We sell traditional bedroom furniture by catalogue, and customers ask for somewhere to leave one day's clothes overnight.
Please design a free-standing clothes valet stand to go with the range.

1. Volume and cost: 2,000 a year. Aim for a factory cost of about 100 dollars, packed, without costly tooling for any single piece.
2. Load: jacket, trousers, shoes, ties and pocket things, 10 kg in all.
3. Jacket: adult sizes, which want a hanger 430 to 480 mm wide. A jacket 800 mm long must clear the floor. Support the shoulders over at least 35 mm front to back, so that they are not creased.
4. Trousers: up to 1.1 m long, folded once, clear of the floor, with 350 mm of free width.
5. Shoes: one pair, 250 to 320 mm long, held off the floor.
6. Ties: two, up to 90 mm wide, side by side. They must not slide off.
7. Watch, keys and coins up to 30 mm across: 650 to 850 mm above the floor. They must not roll off.
8. Strength: people lean on furniture. Allow for all 10 kg on the jacket's place, and for a 100 N hand on the outer edge of the places for ties and pocket things. Nothing may fail at 1.5 times these loads.
9. Stability: when empty, it recovers from a 10 degree tilt in any direction. It must not rock on a flat floor or mark it.
10. Space: at most 520 mm wide, 400 mm deep and 1,100 mm high. At most 5 kg, so that one person can move it.
11. Delivery: one carton, at most 1,100 x 550 x 150 mm inside. The customer finishes it within 10 minutes with what is in the box, and can take it apart again to move house.
12. Surroundings: heated bedrooms, 30 to 60% humidity through the year. Joints must stay tight.
13. Look: satin black, lightly aged, with curved traditional outlines.

The designer's answer:

**Design decisions**

1. **Clothes are light; hands and tipping set the sizes.** I share the 100 N as 45 N of jacket, 15 N of trousers, 20 N of shoes, 15 N of pocket things and 5 N of ties. The harder cases are a 100 N hand on the tray's lip or the tie bar's end, and a push that tips the loaded stand. Stand and clothes weigh about 125 N, and the pads' outer edges lie 170 mm from the middle. So each post's foot sees about 125 x 0.17 / 2 = 10.6 Nm.

2. **Two posts under the ends of the hanger.** A single column takes less wood, but its one base joint carries the full 21 Nm, and the tray and trouser rail become cantilevers that can twist round it. Two posts, 424 mm apart, hold the tray and trouser rail at both ends and stand directly under the jacket's shoulders.

3. **Heights follow the clothes.** The trouser rail's top is 654 mm up, so trousers folded to 550 mm hang 104 mm clear. The tray starts at 730 mm, which leaves 76 mm to pass trousers over the rail. The hanger stands on the posts at 838 mm, and the tie bar's balls top out at 1,002 mm.

4. **The carton splits the stand at the feet.** Assembled, it is 356 mm deep against a 150 mm carton. Sending every rail loose would pack flattest, but leaves the customer the whole frame to square up in 10 minutes. I ship a glued frame and a glued base, joined by two bolts. With the base laid on the posts below the tray, the pack is about 21 + 20 + 72 = 113 mm thick.

5. **A dry spigot takes the bending; the bolt only pulls.** Each post has a 19.8 x 30 mm spigot in a 20 mm socket. 10.6 Nm on it gives 14 MPa, against roughly 100 MPa for beech. With a bolt alone, a slack nut would let the post rock.
   - The M6 hanger bolt ends level with the roof of the foot's arch, where a plain nut couldn't reach it. A sleeve nut comes up through the foot and engages 11 mm of thread.
   - At 2 Nm the pull is about 2 / (0.2 x 0.006) = 1.7 kN, or 4.3 MPa under the 24 mm washer.
   - The 43 mm of foot under the post shrinks about 0.5 mm over a 4% change in moisture. A split washer with 2 mm of travel follows it.

6. **Arched feet, tied by the shoe rails.** Each foot is 356 mm long, 70 mm high and 30 mm thick. Its 27 mm arch leaves two toes on the floor and room for the nut. Two shoe rails, 216 mm apart between centres, carry a 250 mm sole and make the feet a rigid base. Their tenons are 18 mm long in blind mortises, so nothing shows outside.

7. **Rails on edge.** All four bars are 15 x 30 mm. Strength would allow less, but 30 mm takes two 6 mm dowels 14 mm apart, which resist sideways racking. The stretcher lies on the posts' 25 mm plain lengths and the trouser rail on their 20 mm necks, both with hollowed ends.

8. **The tray's own back rim is its joint.** The tray stands forward of the posts, so a hand on its lip twists it: 100 N x 67.5 mm / 2 = 3.4 Nm a side. Two dowels would fit only about 8 mm apart in the 18 mm rim, and each would take 425 N sideways. Instead the full 15 x 18 mm rim runs 12 to 14.5 mm into each post. Its shear is about 3.8 MPa with the hand at mid-length, and nearly 7 MPa with it at one end of the lip. A screw from outside keeps the joint shut.

9. **A carved hanger.** It is 467 mm wide and 38 to 42 mm deep over the shoulders. Moulding it would mean a tool for one piece and a second material under the paint. At 2,000 a year, and with the limit on tooling, I carve it from the same wood on the router that makes the feet. The grain runs along the span and is short where the shoulders turn down, so the posts' 40 mm spigots reach up through that region.

10. **A tie bar on two dowels.** The bar is 315 mm long and 18 mm thick, with a 28 mm ball at each end. A hand near its end bends it at the neck's edge: 100 N x 120 mm / 573 mm³ = 21 MPa. Two dowels, 24 mm apart, hold it down when the hand levers it over that edge.

11. **Beech throughout.** It turns, moulds and carves cleanly, and one timber under black paint keeps buying simple. Small pits in feet, tray and hanger give the aged look.

**Making**

- Posts: turned from blanks, then bored and mortised on a router. One post serves both sides.
- Feet: routed from plank with the grain lengthwise, then bored from the crown. Outline and mortises are symmetrical front to back, so one pattern serves both sides.
- Shoe rails and stretcher: one moulding, tenoned or coped. The trouser rail is a plain moulding, coped.
- Tray: moulded outside, its floor routed as a recess with rounded ends, and its own ends to an ogee. The back rim's ends are rounded on the router to fit the posts' mortises.
- Hanger: sockets and saddle cut in the square blank, then carved from front and back, so it has no undercuts that way.
- Tie bar: turned from 30 mm dowel rod and bored in a jig.
- Glued tenons and spigots have 0.2 mm of play and 1 mm of end room.
- Bought: ten 6 x 30 dowels, two 3.5 x 40 screws, two M6 x 60 hanger bolts, two sleeve nuts, two flat and two split washers, four felt pads and a 4 mm hex key.

**Assembly**

1. Glue the shoe rails between the feet on a flat table.
2. Glue stretcher, trouser rail and tray into one post, then press on the other.
3. Glue the hanger onto the posts and check the diagonals.
4. Glue in the two neck dowels, then the tie bar.
5. Once the glue has set, drive the tray screws, then the hanger bolts.
6. Sand, seal and spray both assemblies with the dry joints masked. Stick on the pads.
7. The customer stands the frame in the base, lays the stand on its back and tightens two nuts.

**Check against the brief**

1. Cost: not costed. Shared patterns, one timber, stock hardware and no moulds serve it.
2. 10 kg in all: met in the wood. All of it on one arm of the hanger gives 8 Nm / 2,630 mm³ = 3 MPa, and the shoes' 20 N on one rail under 1 MPa, against roughly 100 MPa for beech; glued joints to be tested.
3. Jacket: met. The hanger is 467 mm wide, about 36 mm deep along the arms and 38 mm or more at the shoulders; an 800 mm jacket clears the floor by about 140 mm.
4. Trousers: met, 104 mm clear of the floor, with 404 mm free on the rail and 384 mm between the posts' swells below it.
5. Shoes: met for low shoes. The rails' tops are 36 mm up and span 231 mm over their outer faces; the stretcher leaves 90 mm of height above them.
6. Ties: met for width, with about 108 mm each side of the neck. Sliding off: to be tested. A wide tie could bridge a groove and slide over balls no thicker than the bar, so the balls stand 5 mm proud of it all round; the test settles their size.
7. Pocket things: met, with the floor of the tray at 740 mm. A tray moulded right through would be open at its two ends, where coins could roll off. Its floor is instead routed as a recess, which leaves a rim 8 mm high across each end as well as at front and back, at the cost of router time.
8. Strength at 1.5 times: met by calculation in bending, against the same 100 MPa, for the tie bar, at 31 MPa, and for all 10 kg on one arm of the hanger, at 12 Nm / 2,630 mm³ = 5 MPa. The bar's far dowel can see 150 N x 120 / 36 = 500 N of pull on 11 mm of glue: to be tested. The tray's rim sees 5.7 MPa of shear with the hand at mid-length, but about 10 MPa with it at one end of the lip: to be tested.
9. Tilt: met, about 20 degrees to the front, with the centre of mass estimated at 430 mm up. Felt pads protect the floor. Rocking: to be tested.
10. Space and mass: met at 467 x 356 x 1,002 mm and about 2.7 kg (some 3.6 litres of beech, plus hardware). The specification's 476 mm and 4.1 kg are upper figures, not as-built ones.
11. Carton: met, with a pack of 973 x 467 x 113 mm. The 10 minutes: to be tested. Taking apart: met, as undoing the two nuts frees the dry spigots.
12. Tight joints through the seasons: to be tested.
13. Look: met by the outlines, pits and black paint.

Weak spots, still open:
- The stand is light. Empty, a level push of about 26.5 x 0.17 / 1.002 = 4.5 N at the top tips it. Ballast would help, at a cost in money and carrying weight. Even loaded, the stand tips at 125 x 0.17 / 1.002 = 21 N, which a child's tug can reach. The instructions must warn parents of it, but that isn't enough: before release the stand needs a wall strap, which isn't in the model yet. Ballast up to the brief's 5 kg and feet of its full 400 mm would together raise the 21 N only to about 28 N.
- The tray's mortise and screw hole leave about 229 of the post's 491 mm²; the glued rim fills most of the gap. Whether the post splits there under the tray's twist isn't shown: work it out, test it with the hand at the lip's end, and thicken the post if it fails.
- A closed jacket hangs over the tray. The buyer has yet to say whether that will do; if not, the tray must come further forward.
- The longest trousers end 68 mm above the shoe rails, so they can touch the shoes. That is a question for the buyer too; the cure is a higher trouser rail and tray.

design.py (build123d, millimetres) builds the pieces and their assembly, and ends with product, the parts list, where each made piece names the folder of its shop programs. Its other words: joins: how the copies of a body hold; order: each copy with the way it comes from, and how far; beside: lies by the product; carries: the load of its use; yearly: how many are made in a year; spec: the ratings, loads, sizes and flows of such a product.

FILE: design.py
"""Valet stand: two turned posts on scrolled feet carry a carved hanger, a tie bar, a tray and rails."""
from functools import cache
from math import cos, pi, sin

from build123d import *


WOOD = "beech"
POST_CENTRES = 424
POST_X = POST_CENTRES / 2
EASE = 1.5  # radius of eased edges

# Joints and hardware
PLAY = 0.2  # of each tenon and spigot
LEAD_IN = 1  # chamfer on each of them
END_ROOM = 1  # under each tenon, spigot and dowel
DOWEL_D, DOWEL_L, DOWEL_HOLE = 6, 30, 6.1  # fluted dowels
DOWEL_IN_POST, DOWEL_IN_BAR, DOWEL_PITCH, BAR_DOWEL_PITCH = 12, 11, 14, 24
BOLT_D, BOLT_L, BOLT_IN_POST, BOLT_THREAD, WOOD_THREAD = 6, 60, 47, 20, 38  # hanger bolt: wood thread in the post, M6 below
BOLT_PILOT, BOLT_PILOT_DEPTH = 4.5, BOLT_IN_POST + 2
NUT_D, NUT_L, NUT_HEAD_D, NUT_HEAD_H, NUT_SOCKET, NUT_HOLE = 8, 15, 15, 2.5, 4, 9  # sleeve nut, in a hole to ISO 273
KEY_FLATS, KEY_LONG, KEY_SHORT = 4, 74, 29  # ISO 2936, packed with the nuts
WASHER_D, WASHER_BORE, WASHER_T = 24, 8.4, 2  # ISO 7093
SPLIT_D, SPLIT_T = 14.8, 2  # DIN 127, pressed flat from a free height of 4 to follow the wood as it dries
SCREW_D, SCREW_L, SCREW_HEAD_D, SCREW_HEAD_H = 3.5, 40, 7, 2.5  # round-head wood screw
SCREW_HOLE, SCREW_PILOT, PILOT_DEPTH, SPOT_D, SPOT_DEPTH = 4, 2.5, 33, 8, 0.7
PAD_D, PAD_T, PAD_Y = 20, 2, 160  # felt
PIT_D, PIT_DEPTH = 1.5, 1.2  # wormholes of the antique finish

# Foot: the corners (y, z, radius) of half its side, from the arch round the toe to the crown
FOOT_T, FOOT_L, FOOT_H, ARCH_H = 30, 356, 70, 27
FOOT_SIDE = [(50, ARCH_H, 70), (77, 14, 14), (85, 0, 15), (FOOT_L / 2, 0, 6), (FOOT_L / 2, 24, 13),
             (138, 30, 22), (126, 47, 6), (78, 48, 38), (59, FOOT_H, 7)]
SOCKET_D, SOCKET_L = 20, 30  # takes the post's lower spigot dry, so that the base comes off
FOOT_PITS = [(5, 63), (6.5, 72), (4.5, 79), (-6, 79), (0.5, 102), (-9.5, -88), (12, -83)]  # x, y
CROWN_Z = PAD_T + FOOT_H

# Mouldings are rows (across, along, radius of the arc that leads there): + bulges, - is hollow, 0 is straight.
# Post: its lower half; the upper half mirrors it
POST_L, PLAIN_R, NECK_R, SWELL_R = 766, 12.5, 10, 20
POST_SIDE = [(15, 0, 0), (15, 7, 3.5), (14, 10, 3), (PLAIN_R, 22.5, -9), (PLAIN_R, 27.5, 2.5),  # base bead, cove, ring
             (PLAIN_R, 111.5, 0), (15, 114, 3), (15, 121, 3.5), (14, 124, 3), (13.5, 138.5, -9),  # plain, bead, cove
             (15.5, 141.5, 3), (18, 147.5, 4), (NECK_R, 180, -75),  # fillet and bell
             (NECK_R, 220, 0), (13, 268, -390), (SWELL_R, POST_L / 2, 950)]  # neck and swell
SPIGOT_D, SPIGOT_L = 14, 40  # glued in the hanger, where it bridges the short grain of the shoulder
HANGER_Z = CROWN_Z + POST_L

# Rails; heights are those of their lower edges
RAIL_T, RAIL_H, RAIL_TOP_R, QUIRK_Z, QUIRK_R = 15, 30, 7, 9, 0.8
SHOE_Y, SHOE_Z, STRETCHER_Z, TROUSER_Z = 108, 6, 126, 624
DOWEL_ZS = [(RAIL_H - DOWEL_PITCH) / 2, (RAIL_H + DOWEL_PITCH) / 2]
TENON_T, TENON_H, TENON_L, MORTISER = 8, 20, 18, 4  # the mortise's corners are relieved by its cutter
SHOULDER_X, MORTISE_Z = POST_X - FOOT_T / 2, SHOE_Z + RAIL_H / 2 - PAD_T
RAIL_DOWEL_DEPTH, POST_DOWEL_DEPTH = DOWEL_L - DOWEL_IN_POST + END_ROOM, DOWEL_IN_POST + END_ROOM
POST_DOWELS = [(radius, rail_z + z) for radius, rail_z in ((PLAIN_R, STRETCHER_Z), (NECK_R, TROUSER_Z)) for z in DOWEL_ZS]

# Tray: its back rim runs on at full section into both posts, and keeps it from tilting
TRAY_Z, TRAY_D, TRAY_H, TRAY_FLOOR, TRAY_EASE, RIM_T, RIM_R = 730, 83, 18, 10, 2, 15, 4
TRAY_BACK, TRAY_FRONT, RIM_Z = RIM_T / 2, RIM_T / 2 - TRAY_D, TRAY_Z + TRAY_H / 2 - CROWN_Z
RIM_PAST = 2  # the rim ends so far past each post's axis
TRAY_X, HOUSING_X = POST_X + RIM_PAST, -RIM_PAST - END_ROOM
RECESS_L, RECESS_END_R, CREST_Y = 320, 40, -67  # the floor's recess has round ends, and leaves a rim beyond them
END_RIM_X = POST_X - PLAIN_R - LEAD_IN  # the end rims stop short of the posts
# Its section from the back, over both rims, to the front; and one end in plan
TRAY_SECTION = [(TRAY_BACK, 0, 0), (TRAY_BACK, TRAY_H - RIM_R, 0), (TRAY_BACK - RIM_R, TRAY_H, RIM_R),
                (RIM_R - TRAY_BACK, TRAY_H, 0), (-TRAY_BACK, TRAY_H - RIM_R, RIM_R),  # back rim
                (-11, 12, 4), (-15, TRAY_FLOOR, -6), (-54, TRAY_FLOOR, 0), (-61, 14.5, -8), (-66, TRAY_H, 5.5),  # bead, floor
                (-68.5, TRAY_H, 0), (-72, 15.5, 3.7), (TRAY_FRONT, 12, 3.5), (TRAY_FRONT, 0, 0)]  # lip
TRAY_END = [(152, TRAY_FRONT, 0), (164, -56, 26), (201, -TRAY_BACK, -56),  # ogee
            (TRAY_X - 2 * LEAD_IN, -TRAY_BACK, 0), (TRAY_X, LEAD_IN - TRAY_BACK, 0),
            (TRAY_X, TRAY_BACK - LEAD_IN, 0), (TRAY_X - 2 * LEAD_IN, TRAY_BACK, 0)]
TRAY_PITS = [(-75, 11), (-6, 7), (64, 9), (85, 11)]  # x, z on the lip

# Tie bar
BAR_L, BAR_D, BAR_Z = 315, 18, 988
BALL_D = 28  # thicker than the bar, to keep ties on it
BALL_X = (BAR_L - BALL_D) / 2
BAR_DOWEL_XS, SADDLE_Z = (-BAR_DOWEL_PITCH / 2, BAR_DOWEL_PITCH / 2), BAR_Z - BAR_D / 2 - HANGER_Z
BAR_DOWEL_DEPTH, NECK_DOWEL_DEPTH = DOWEL_IN_BAR + END_ROOM, DOWEL_L - DOWEL_IN_BAR + END_ROOM
BAR_END = [(BAR_D / 2, BALL_X - (BALL_D ** 2 - BAR_D ** 2) ** 0.5 / 2, 0), (0, BAR_L / 2, BALL_D / 2)]

# Hanger: sections from the middle to one end, measured from the top of the posts:
# (x, z) of the lower edge, (x, z) of the upper edge, depth, fullness (2 is an ellipse)
# The back mirrors the front
HANGER_ROWS = [((0, 69), (0, 166), 38, 4), ((13, 69), (13, 161.5), 38, 4), ((25, 68.5), (25, 143), 38, 3.8),
               ((37, 68), (37, 121.5), 38, 3.4), ((52, 67), (52, 106), 38, 3), ((74, 64.5), (76, 95), 37, 2.6),
               ((100, 61), (104, 88), 36, 2.4), ((126, 55.5), (133, 84), 36, 2.3), ((148, 49), (161, 79.5), 38, 2.3),
               ((163, 42.5), (187, 73.5), 40, 2.3), ((173, 35.5), (209, 64.5), 42, 2.3), ((181, 27), (225, 48.5), 42, 2.2),
               ((187, 18.5), (233, 29), 41, 2.1), ((191.5, 9.5), (232.5, 13), 38, 2), ((195, 0), (229, 0), 34, 2)]
BELLY, NECK_TAPER, NECK_FROM = 24, 0.42, 82  # the deepest line lies so far in at most; the neck thins above it
NECK_H = 143.5  # the neck is cut off here, and hollowed to a saddle for the tie bar
PITS = [(11, 108), (29, 105), (24, 100), (21, 97), (21, 89), (34, 92), (39, 95), (42, 91), (35, 89), (44, 84), (50, 89),
        (53, 82), (35, 81), (44, 80), (77, 79), (65, 75), (-35, 85), (-184, 55), (117, 80), (-158, 71)]

ON_BASE = (Align.CENTER, Align.CENTER, Align.MIN)
UNDER = (Align.CENTER, Align.CENTER, Align.MAX)


def trace(rows):
    """Draws an outline's rows, anticlockwise, in the open BuildLine."""
    for (*start, _), (*end, radius) in zip(rows, rows[1:]):
        if radius:
            RadiusArc(tuple(start), tuple(end), -radius)
        else:
            Line(tuple(start), tuple(end))


def foot_side():
    corners = FOOT_SIDE + [(-y, z, radius) for y, z, radius in reversed(FOOT_SIDE)]
    with BuildSketch() as side:
        with BuildLine():
            FilletPolyline([corner[:2] for corner in corners], radius=[corner[2] for corner in corners], close=True)
        make_face()
    return side.sketch


def foot_pit_floors():
    top = Wire(foot_side().edges())
    return [(x, y, max(point.Y for point in top.intersect(Axis((y, 0, 0), (0, 1, 0)))) - PIT_DEPTH) for x, y in FOOT_PITS]


def make_foot():
    """Lies along y, with its mortises toward +x."""
    with BuildPart() as foot:
        extrude(Plane.YZ * foot_side(), FOOT_T / 2, both=True)
        fillet(foot.faces().filter_by(Axis.X).edges(), EASE)
        with BuildSketch(Plane.YZ.offset(FOOT_T / 2)):
            with Locations(*[(y, MORTISE_Z) for y in (-SHOE_Y, SHOE_Y)]):
                Rectangle(TENON_T, TENON_H)
                with GridLocations(TENON_T, TENON_H - MORTISER, 2, 2):
                    Circle(MORTISER / 2)
        extrude(amount=-TENON_L - END_ROOM, mode=Mode.SUBTRACT)
        with Locations((0, 0, FOOT_H)):
            CounterBoreHole(NUT_HOLE / 2, SOCKET_D / 2, SOCKET_L + END_ROOM)
        with Locations(*foot_pit_floors()):
            Cylinder(PIT_D / 2, 4 * PIT_DEPTH, align=ON_BASE, mode=Mode.SUBTRACT)
    return foot.part


def housing():
    """The mortise for the tray's back rim, across the post."""
    with BuildSketch() as mortise:
        Rectangle(RIM_T + PLAY, TRAY_H + PLAY)
        fillet(mortise.vertices().group_by(Axis.Y)[0], TRAY_EASE + PLAY / 2)
        fillet(mortise.vertices().group_by(Axis.Y)[-1], RIM_R + PLAY / 2)
    return mortise.sketch


def make_post():
    """Its lower shoulder lies on z = 0, with its dowel holes and mortise toward +x."""
    with BuildPart() as post:
        with BuildSketch(Plane.XZ):
            with BuildLine():
                trace([(0, 0, 0), *POST_SIDE])
                mirror(about=Plane.XZ.offset(-POST_L / 2))
                Line((0, 0), (0, POST_L))
            make_face()
        revolve()
        Cylinder((SOCKET_D - PLAY) / 2, SOCKET_L, align=UNDER)
        with Locations((0, 0, POST_L)):
            Cylinder((SPIGOT_D - PLAY) / 2, SPIGOT_L, align=ON_BASE)
        ends = post.edges().sort_by(Axis.Z)
        chamfer([ends[0], ends[-1]], LEAD_IN)
        with Locations((0, 0, -SOCKET_L)):
            Hole(BOLT_PILOT / 2, BOLT_PILOT_DEPTH)
        with Locations(*[Plane((radius, 0, z - CROWN_Z), z_dir=(1, 0, 0)) for radius, z in POST_DOWELS]):
            Hole(DOWEL_HOLE / 2, POST_DOWEL_DEPTH)
        extrude(Pos(HOUSING_X, 0, RIM_Z) * (Plane.YZ * housing()), 2 * PLAIN_R, mode=Mode.SUBTRACT)
        with Locations(Plane((-PLAIN_R, 0, RIM_Z), z_dir=(-1, 0, 0))):
            CounterBoreHole(SCREW_HOLE / 2, SPOT_D / 2, SPOT_DEPTH)
    return post.part


def rail_section(moulded):
    """Round-topped with a quirk low on each face, or flat with eased edges."""
    with BuildSketch() as section:
        Rectangle(RAIL_T, RAIL_H, align=(Align.CENTER, Align.MIN))
        fillet(section.vertices().group_by(Axis.Y)[0] if moulded else section.vertices(), EASE)
        if moulded:
            fillet(section.vertices().group_by(Axis.Y)[-1], RAIL_TOP_R)
            with Locations((-RAIL_T / 2, QUIRK_Z), (RAIL_T / 2, QUIRK_Z)):
                Circle(QUIRK_R, mode=Mode.SUBTRACT)
    return section.sketch


def coped_rail(moulded, post_r):
    """Its ends are hollowed to lie on the posts, and bored for two dowels each."""
    with BuildPart() as rail:
        extrude(Plane.YZ * rail_section(moulded), POST_X, both=True)
        with Locations((-POST_X, 0), (POST_X, 0)):
            Cylinder(post_r, RAIL_H, align=ON_BASE, mode=Mode.SUBTRACT)
        for side in (-1, 1):
            with Locations(*[Plane((side * (POST_X - post_r), 0, z), z_dir=(side, 0, 0)) for z in DOWEL_ZS]):
                Hole(DOWEL_HOLE / 2, RAIL_DOWEL_DEPTH)
    return rail.part


def make_stretcher():
    return coped_rail(True, PLAIN_R)


def make_trouser_rail():
    return coped_rail(False, NECK_R)


def make_shoe_rail():
    with BuildPart() as rail:
        extrude(Plane.YZ * rail_section(True), SHOULDER_X, both=True)
        with BuildSketch(Plane.YZ):
            with Locations((0, RAIL_H / 2)):
                Rectangle(TENON_T - PLAY, TENON_H - PLAY)
        extrude(amount=SHOULDER_X + TENON_L, both=True)
        ends = rail.edges().group_by(Axis.X)
        chamfer(ends[0] + ends[-1], LEAD_IN)
    return rail.part


def tray_plan():
    with BuildSketch() as plan:
        with BuildLine():
            trace([(0, TRAY_FRONT, 0), *TRAY_END, (0, TRAY_BACK, 0)])
            mirror(about=Plane.YZ)
        make_face()
    return plan.sketch


def tray_section():
    with BuildSketch() as section:
        with BuildLine():
            trace([*TRAY_SECTION, TRAY_SECTION[0]])
        make_face()
    return section.sketch


def tray_moulding():
    """The section from post to post, filled up to the rims beyond the ends of the recess."""
    with BuildPart() as moulding:
        extrude(Plane.YZ * tray_section(), TRAY_X, both=True)
        with BuildSketch(Plane.XY.offset(TRAY_FLOOR / 2)):
            with Locations((0, CREST_Y / 2)):
                Rectangle(2 * END_RIM_X, -CREST_Y)
                SlotOverall(RECESS_L, 2 * RECESS_END_R, mode=Mode.SUBTRACT)
        extrude(amount=TRAY_H - TRAY_FLOOR / 2)
    return moulding.part


def make_tray():
    with BuildPart() as tray:
        extrude(tray_plan(), TRAY_H, dir=(0, 0, 1))
        fillet(tray.edges().group_by(Axis.Z)[0], TRAY_EASE)
        add(tray_moulding(), mode=Mode.INTERSECT)
        with Locations(*[Plane((side * TRAY_X, 0, TRAY_H / 2), z_dir=(side, 0, 0)) for side in (-1, 1)]):
            Hole(SCREW_PILOT / 2, PILOT_DEPTH)
        with Locations(*[Plane((x, TRAY_FRONT, z), z_dir=(0, -1, 0)) for x, z in TRAY_PITS]):
            Hole(PIT_D / 2, PIT_DEPTH)
    return tray.part


def hanger_section(lower, upper, depth, fullness):
    """Half an oval from the lower to the upper edge, which thins where it rises into the neck."""
    lower, upper = (Vector(x, 0, z) for x, z in (lower, upper))
    way, span = (upper - lower).normalized(), (upper - lower).length
    belly, points = min(span / 2, BELLY), []
    for turn in (k * pi / 12 for k in range(13)):
        oval = (abs(cos(turn)) ** fullness + abs(sin(turn)) ** fullness) ** (-1 / fullness)
        point = lower + way * (belly - oval * cos(turn) * (belly if cos(turn) > 0 else span - belly))
        rise = min(max((point.Z - NECK_FROM) / (NECK_H - NECK_FROM), 0), 1)
        points.append(point - Vector(0, oval * sin(turn) * depth / 2 * (1 - NECK_TAPER * sin(rise * pi / 2) ** 2), 0))
    tangents = [(0, points[1].Y, 0), (0, -points[-2].Y, 0)]
    return Wire([Edge.make_spline(points, tangents, parameters=list(range(13)), scale=False), Edge.make_line(upper, lower)])


@cache
def hanger_front():
    left = [((-x0, z0), (-x1, z1), *rest) for (x0, z0), (x1, z1), *rest in HANGER_ROWS[:0:-1]]
    return Solid.make_loft([hanger_section(*row) for row in left + HANGER_ROWS])


def hanger_skin():
    return hanger_front().faces().sort_by(SortBy.AREA)[-1]


def pit_floors():
    skin = hanger_skin()
    return [skin.find_intersection_points(Axis((x, 0, z), (0, 1, 0)))[0][0] + Vector(0, PIT_DEPTH, 0) for x, z in PITS]


def make_hanger():
    with BuildPart() as hanger:
        add(hanger_front())
        mirror(about=Plane.XZ)
        split(bisect_by=Plane.XY.offset(NECK_H), keep=Keep.BOTTOM)
        with Locations((0, 0, SADDLE_Z + BAR_D / 2)):
            Cylinder(BAR_D / 2, BAR_L, rotation=(0, 90, 0), mode=Mode.SUBTRACT)
        with Locations(*[(x, 0, SADDLE_Z) for x in BAR_DOWEL_XS]):
            Hole(DOWEL_HOLE / 2, NECK_DOWEL_DEPTH)
        with Locations((-POST_X, 0), (POST_X, 0)):
            Cylinder(SPIGOT_D / 2, SPIGOT_L + END_ROOM, align=ON_BASE, mode=Mode.SUBTRACT)
        with Locations(*[Plane(floor, z_dir=(0, -1, 0)) for floor in pit_floors()]):
            Cylinder(PIT_D / 2, 4 * PIT_DEPTH, align=ON_BASE, mode=Mode.SUBTRACT)
    return hanger.part


def make_tie_bar():
    with BuildPart() as bar:
        with BuildSketch(Plane.XY.rotated((0, 0, -90))):
            with BuildLine():
                trace([(0, 0, 0), (BAR_D / 2, 0, 0), *BAR_END, (0, 0, 0)])
            make_face()
        revolve(axis=Axis.X)
        mirror(about=Plane.YZ)
        with Locations(*[Plane((x, 0, -BAR_D / 2), z_dir=(0, 0, -1)) for x in BAR_DOWEL_XS]):
            Hole(DOWEL_HOLE / 2, BAR_DOWEL_DEPTH)
    return bar.part


def make_dowel():
    with BuildPart() as dowel:
        Cylinder(DOWEL_D / 2, DOWEL_L, align=ON_BASE)
        chamfer(dowel.edges().filter_by(GeomType.CIRCLE), 0.5)
    return dowel.part


def make_tray_screw():
    with BuildPart() as screw:
        Cylinder(SCREW_HEAD_D / 2, SCREW_HEAD_H, align=ON_BASE)
        fillet(screw.edges().sort_by(Axis.Z)[-1], 2.2)
        with Locations((0, 0, SCREW_HEAD_H)):
            for angle in (0, 90):  # cross recess
                Box(3.6, 0.8, 1.5, rotation=(0, 0, angle), align=UNDER, mode=Mode.SUBTRACT)
        Cylinder(SCREW_D / 2, SCREW_L, align=UNDER)
        chamfer(screw.edges().sort_by(Axis.Z)[0], 1.5)
    return screw.part


def make_hanger_bolt():
    """z = 0 lies on the end of the post's lower spigot."""
    with BuildPart() as bolt:
        with Locations((0, 0, BOLT_IN_POST)):
            Cylinder(BOLT_D / 2, BOLT_L, align=UNDER)
        chamfer(bolt.edges().sort_by(Axis.Z)[-1], 2.5)
    return bolt.part


def make_nut():
    """z = 0 lies on the bearing face of its head; the sleeve points up."""
    with BuildPart() as nut:
        Cylinder(NUT_HEAD_D / 2, NUT_HEAD_H, align=UNDER)
        fillet(nut.edges().sort_by(Axis.Z)[0], 1)
        Cylinder(NUT_D / 2, NUT_L, align=ON_BASE)
        with BuildSketch(Plane.XY.offset(-NUT_HEAD_H)):
            RegularPolygon(KEY_FLATS / 2, 6, major_radius=False)
        extrude(amount=NUT_SOCKET, mode=Mode.SUBTRACT)
        with Locations((0, 0, NUT_L)):
            Hole(BOLT_D / 2, NUT_HEAD_H + NUT_L - NUT_SOCKET)
    return nut.part


def make_hex_key():
    with BuildPart() as key:
        with BuildLine():
            long, short = KEY_LONG - KEY_FLATS / 2, KEY_SHORT - KEY_FLATS / 2
            FilletPolyline((0, long), (0, 0), (-short, 0), radius=1.5 * KEY_FLATS)
        with BuildSketch(Plane.XZ.offset(-long)):
            RegularPolygon(KEY_FLATS / 2, 6, major_radius=False)
        sweep()
    return key.part


def ring(outside, bore, height):
    with BuildPart() as part:
        Cylinder(outside / 2, height, align=ON_BASE)
        Hole(bore / 2)
    return part.part


def make_washer():
    return ring(WASHER_D, WASHER_BORE, WASHER_T)


def make_spring_washer():
    return ring(SPLIT_D, WASHER_BORE, SPLIT_T)


def make_pad():
    with BuildPart() as pad:
        Cylinder(PAD_D / 2, PAD_T, align=ON_BASE)
    return pad.part

if __name__ == "__main__":
    foot, post, shoe_rail, dowel, screw = make_foot(), make_post(), make_shoe_rail(), make_dowel(), make_tray_screw()
    bolt, washer, spring_washer, nut, pad = make_hanger_bolt(), make_washer(), make_spring_washer(), make_nut(), make_pad()
    sides = [Location((-POST_X, 0, 0)), Location((POST_X, 0, 0), (0, 0, 180))]  # on each post's axis, x inward
    seat_z = PAD_T + ARCH_H
    rail_dowels = [Location((radius - DOWEL_IN_POST, 0, z), (0, 90, 0)) for radius, z in POST_DOWELS]
    bar_dowel_z = BAR_Z - BAR_D / 2 + DOWEL_IN_BAR - DOWEL_L
    assembly = Compound(children=[
        *[side * Pos(0, 0, PAD_T) * foot for side in sides],  # Foot
        *[Location((0, y, SHOE_Z)) * shoe_rail for y in (-SHOE_Y, SHOE_Y)],  # Shoe rail
        *[side * Pos(0, 0, CROWN_Z) * post for side in sides],  # Post
        Location((0, 0, STRETCHER_Z)) * make_stretcher(),  # Stretcher-1
        Location((0, 0, TROUSER_Z)) * make_trouser_rail(),  # Trouser rail-1
        Location((0, 0, TRAY_Z)) * make_tray(),  # Tray-1
        Location((0, 0, HANGER_Z)) * make_hanger(),  # Hanger-1
        Location((0, 0, BAR_Z)) * make_tie_bar(),  # Tie bar-1
        *[side * place * dowel for side in sides for place in rail_dowels],  # Dowel
        *[Location((x, 0, bar_dowel_z)) * dowel for x in BAR_DOWEL_XS],  # Dowel
        *[side * Location((SPOT_DEPTH - PLAIN_R, 0, CROWN_Z + RIM_Z), (0, -90, 0)) * screw for side in sides],  # Tray screw
        *[side * Pos(0, 0, CROWN_Z - SOCKET_L) * bolt for side in sides],  # Hanger bolt
        *[side * Pos(0, 0, seat_z - WASHER_T) * washer for side in sides],  # Washer
        *[side * Pos(0, 0, seat_z - WASHER_T - SPLIT_T) * spring_washer for side in sides],  # Spring washer
        *[side * Pos(0, 0, seat_z - WASHER_T - SPLIT_T) * nut for side in sides],  # Nut
        *[side * Pos(0, y) * pad for side in sides for y in (-PAD_Y, PAD_Y)],  # Pad
        Location((POST_X - KEY_FLATS, 0, KEY_FLATS / 2)) * make_hex_key(),  # Hex key-1
    ])

BLACK = "#262527 paint"
LEFT, RIGHT, ABOVE, BELOW = [-1, 0, 0], [1, 0, 0], [0, 0, 1], [0, 0, -1]
DOWELLED = [(post, rail) for post in ("Post-1", "Post-2") for rail in ("Stretcher-1", "Trouser rail-1")] + [("Hanger-1", "Tie bar-1")]


def copies(name, first, last):
    return [f"{name}-{n}" for n in range(first, last + 1)]


product = {
    "name": "Valet stand",
    "yearly": 2000,

    "pieces": {
        # Frame and base are sanded, sealed and sprayed after gluing; each piece lists the paint with its glue faces masked
        **{name: {"folder": name.lower().replace(" ", "_"), "material": WOOD, "finish": BLACK}
           for name in ("Foot", "Shoe rail", "Post", "Stretcher", "Trouser rail", "Tray", "Hanger", "Tie bar")},
        # The flutes are left off
        "Dowel": {"bought": f"fluted wooden dowel {DOWEL_D} x {DOWEL_L}", "material": "beech", "finish": "beech"},
        "Tray screw": {"bought": f"round-head wood screw {SCREW_D} x {SCREW_L}", "material": "steel", "finish": "blackened steel",
                       "threads": [{"male": True, "d": SCREW_D, "pitch": -1.6, "from": [0, 0, -0.4 * SCREW_L], "to": [0, 0, -SCREW_L]}]},
        "Hanger bolt": {"bought": f"hanger bolt M{BOLT_D} x {BOLT_L}", "material": "steel", "finish": "zinc steel",
                        "threads": [{"male": True, "d": BOLT_D, "pitch": -2.6, "from": [0, 0, BOLT_IN_POST - WOOD_THREAD], "to": [0, 0, BOLT_IN_POST]},
                                    {"male": True, "d": BOLT_D, "pitch": 1, "from": [0, 0, BOLT_IN_POST - BOLT_L + BOLT_THREAD],
                                     "to": [0, 0, BOLT_IN_POST - BOLT_L]}]},
        "Nut": {"bought": f"hex-socket sleeve nut M{BOLT_D} x {NUT_L}", "material": "steel", "finish": "zinc steel",
                "threads": [{"male": False, "d": BOLT_D, "pitch": 1, "from": [0, 0, NUT_SOCKET - NUT_HEAD_H], "to": [0, 0, NUT_L]}]},
        "Hex key": {"bought": f"hex key ISO 2936 {KEY_FLATS} mm", "material": "steel", "finish": "blackened steel"},
        "Washer": {"bought": f"large washer ISO 7093 M{NUT_D}", "material": "steel", "finish": "zinc steel"},
        # Its split is left off
        "Spring washer": {"bought": f"split spring washer DIN 127 B M{NUT_D}", "material": "spring steel", "finish": "zinc steel"},
        "Pad": {"bought": f"self-adhesive felt pad {PAD_D} x {PAD_T}", "material": "felt", "finish": "black felt"},
    },
    "beside": ["Hex key-1"],
    "joins": [
        *[[rail, foot, "glue"] for rail in copies("Shoe rail", 1, 2) for foot in copies("Foot", 1, 2)],
        *[[piece, post, "glue"] for piece in ("Stretcher-1", "Trouser rail-1", "Tray-1", "Hanger-1") for post in copies("Post", 1, 2)],
        ["Tie bar-1", "Hanger-1", "glue"],
        *[[f"Dowel-{n + 1}", piece, "glue"] for n in range(10) for piece in DOWELLED[n // 2]],
        *[[f"Pad-{n + 1}", f"Foot-{n // 2 + 1}", "glue"] for n in range(4)],  # held by their own adhesive backing
    ],
    "order": [
        {"put": ["Foot-1"]},
        {"put": copies("Shoe rail", 1, 2), "from": RIGHT, "travel": 30},
        {"put": ["Foot-2"], "from": RIGHT, "travel": 30},
        {"put": copies("Pad", 1, 4), "from": BELOW, "travel": 10},
        {"group": "frame", "steps": [
            {"put": ["Post-1"]},
            {"put": copies("Dowel", 1, 4), "from": RIGHT, "travel": 30},
            {"put": ["Stretcher-1", "Trouser rail-1", "Tray-1"], "from": RIGHT, "travel": 30},
            {"put": copies("Dowel", 5, 8), "from": RIGHT, "travel": 30},
            {"put": ["Post-2"], "from": RIGHT, "travel": 30},
            {"put": ["Hanger-1"], "from": ABOVE, "travel": 60},
            {"put": copies("Dowel", 9, 10), "from": ABOVE, "travel": 30},
            {"put": ["Tie bar-1"], "from": ABOVE, "travel": 30},
            {"put": ["Tray screw-1"], "from": LEFT, "travel": 60},  # once the glue has set
            {"put": ["Tray screw-2"], "from": RIGHT, "travel": 60},
            {"put": copies("Hanger bolt", 1, 2), "from": BELOW, "travel": 60}]},
        {"put": ["@frame"], "from": ABOVE, "travel": 60},
        {"put": copies("Washer", 1, 2), "from": BELOW, "travel": 30},
        {"put": copies("Spring washer", 1, 2), "from": BELOW, "travel": 30},
        {"put": copies("Nut", 1, 2), "from": BELOW, "travel": 30},  # 2 Nm, with the stand on its back
        {"put": ["Hex key-1"], "from": LEFT, "travel": 60},
    ],
    # 10 kg in all: coat, trousers, shoes, pocket things, ties
    "carries": [{"on": ["Hanger-1"], "newtons": 45}, {"on": ["Trouser rail-1"], "newtons": 15},
                {"on": copies("Shoe rail", 1, 2), "newtons": 20}, {"on": ["Tray-1"], "newtons": 15}, {"on": ["Tie bar-1"], "newtons": 5}],
    "spec": {"size": [476, 356, 1002], "grams": 4100,
             # the whole rating on the hanger; a hand leaning on the tray's lip and on one end of the tie bar
             "loads": [{"on": "Hanger-1", "newtons": 100, "way": BELOW},
                       {"on": "Tray-1", "newtons": 100, "way": BELOW, "at": [0, TRAY_FRONT + 8, TRAY_Z + TRAY_H]},
                       {"on": "Tie bar-1", "newtons": 100, "way": BELOW, "at": [BALL_X, 0, BAR_Z + BALL_D / 2]}]},
}
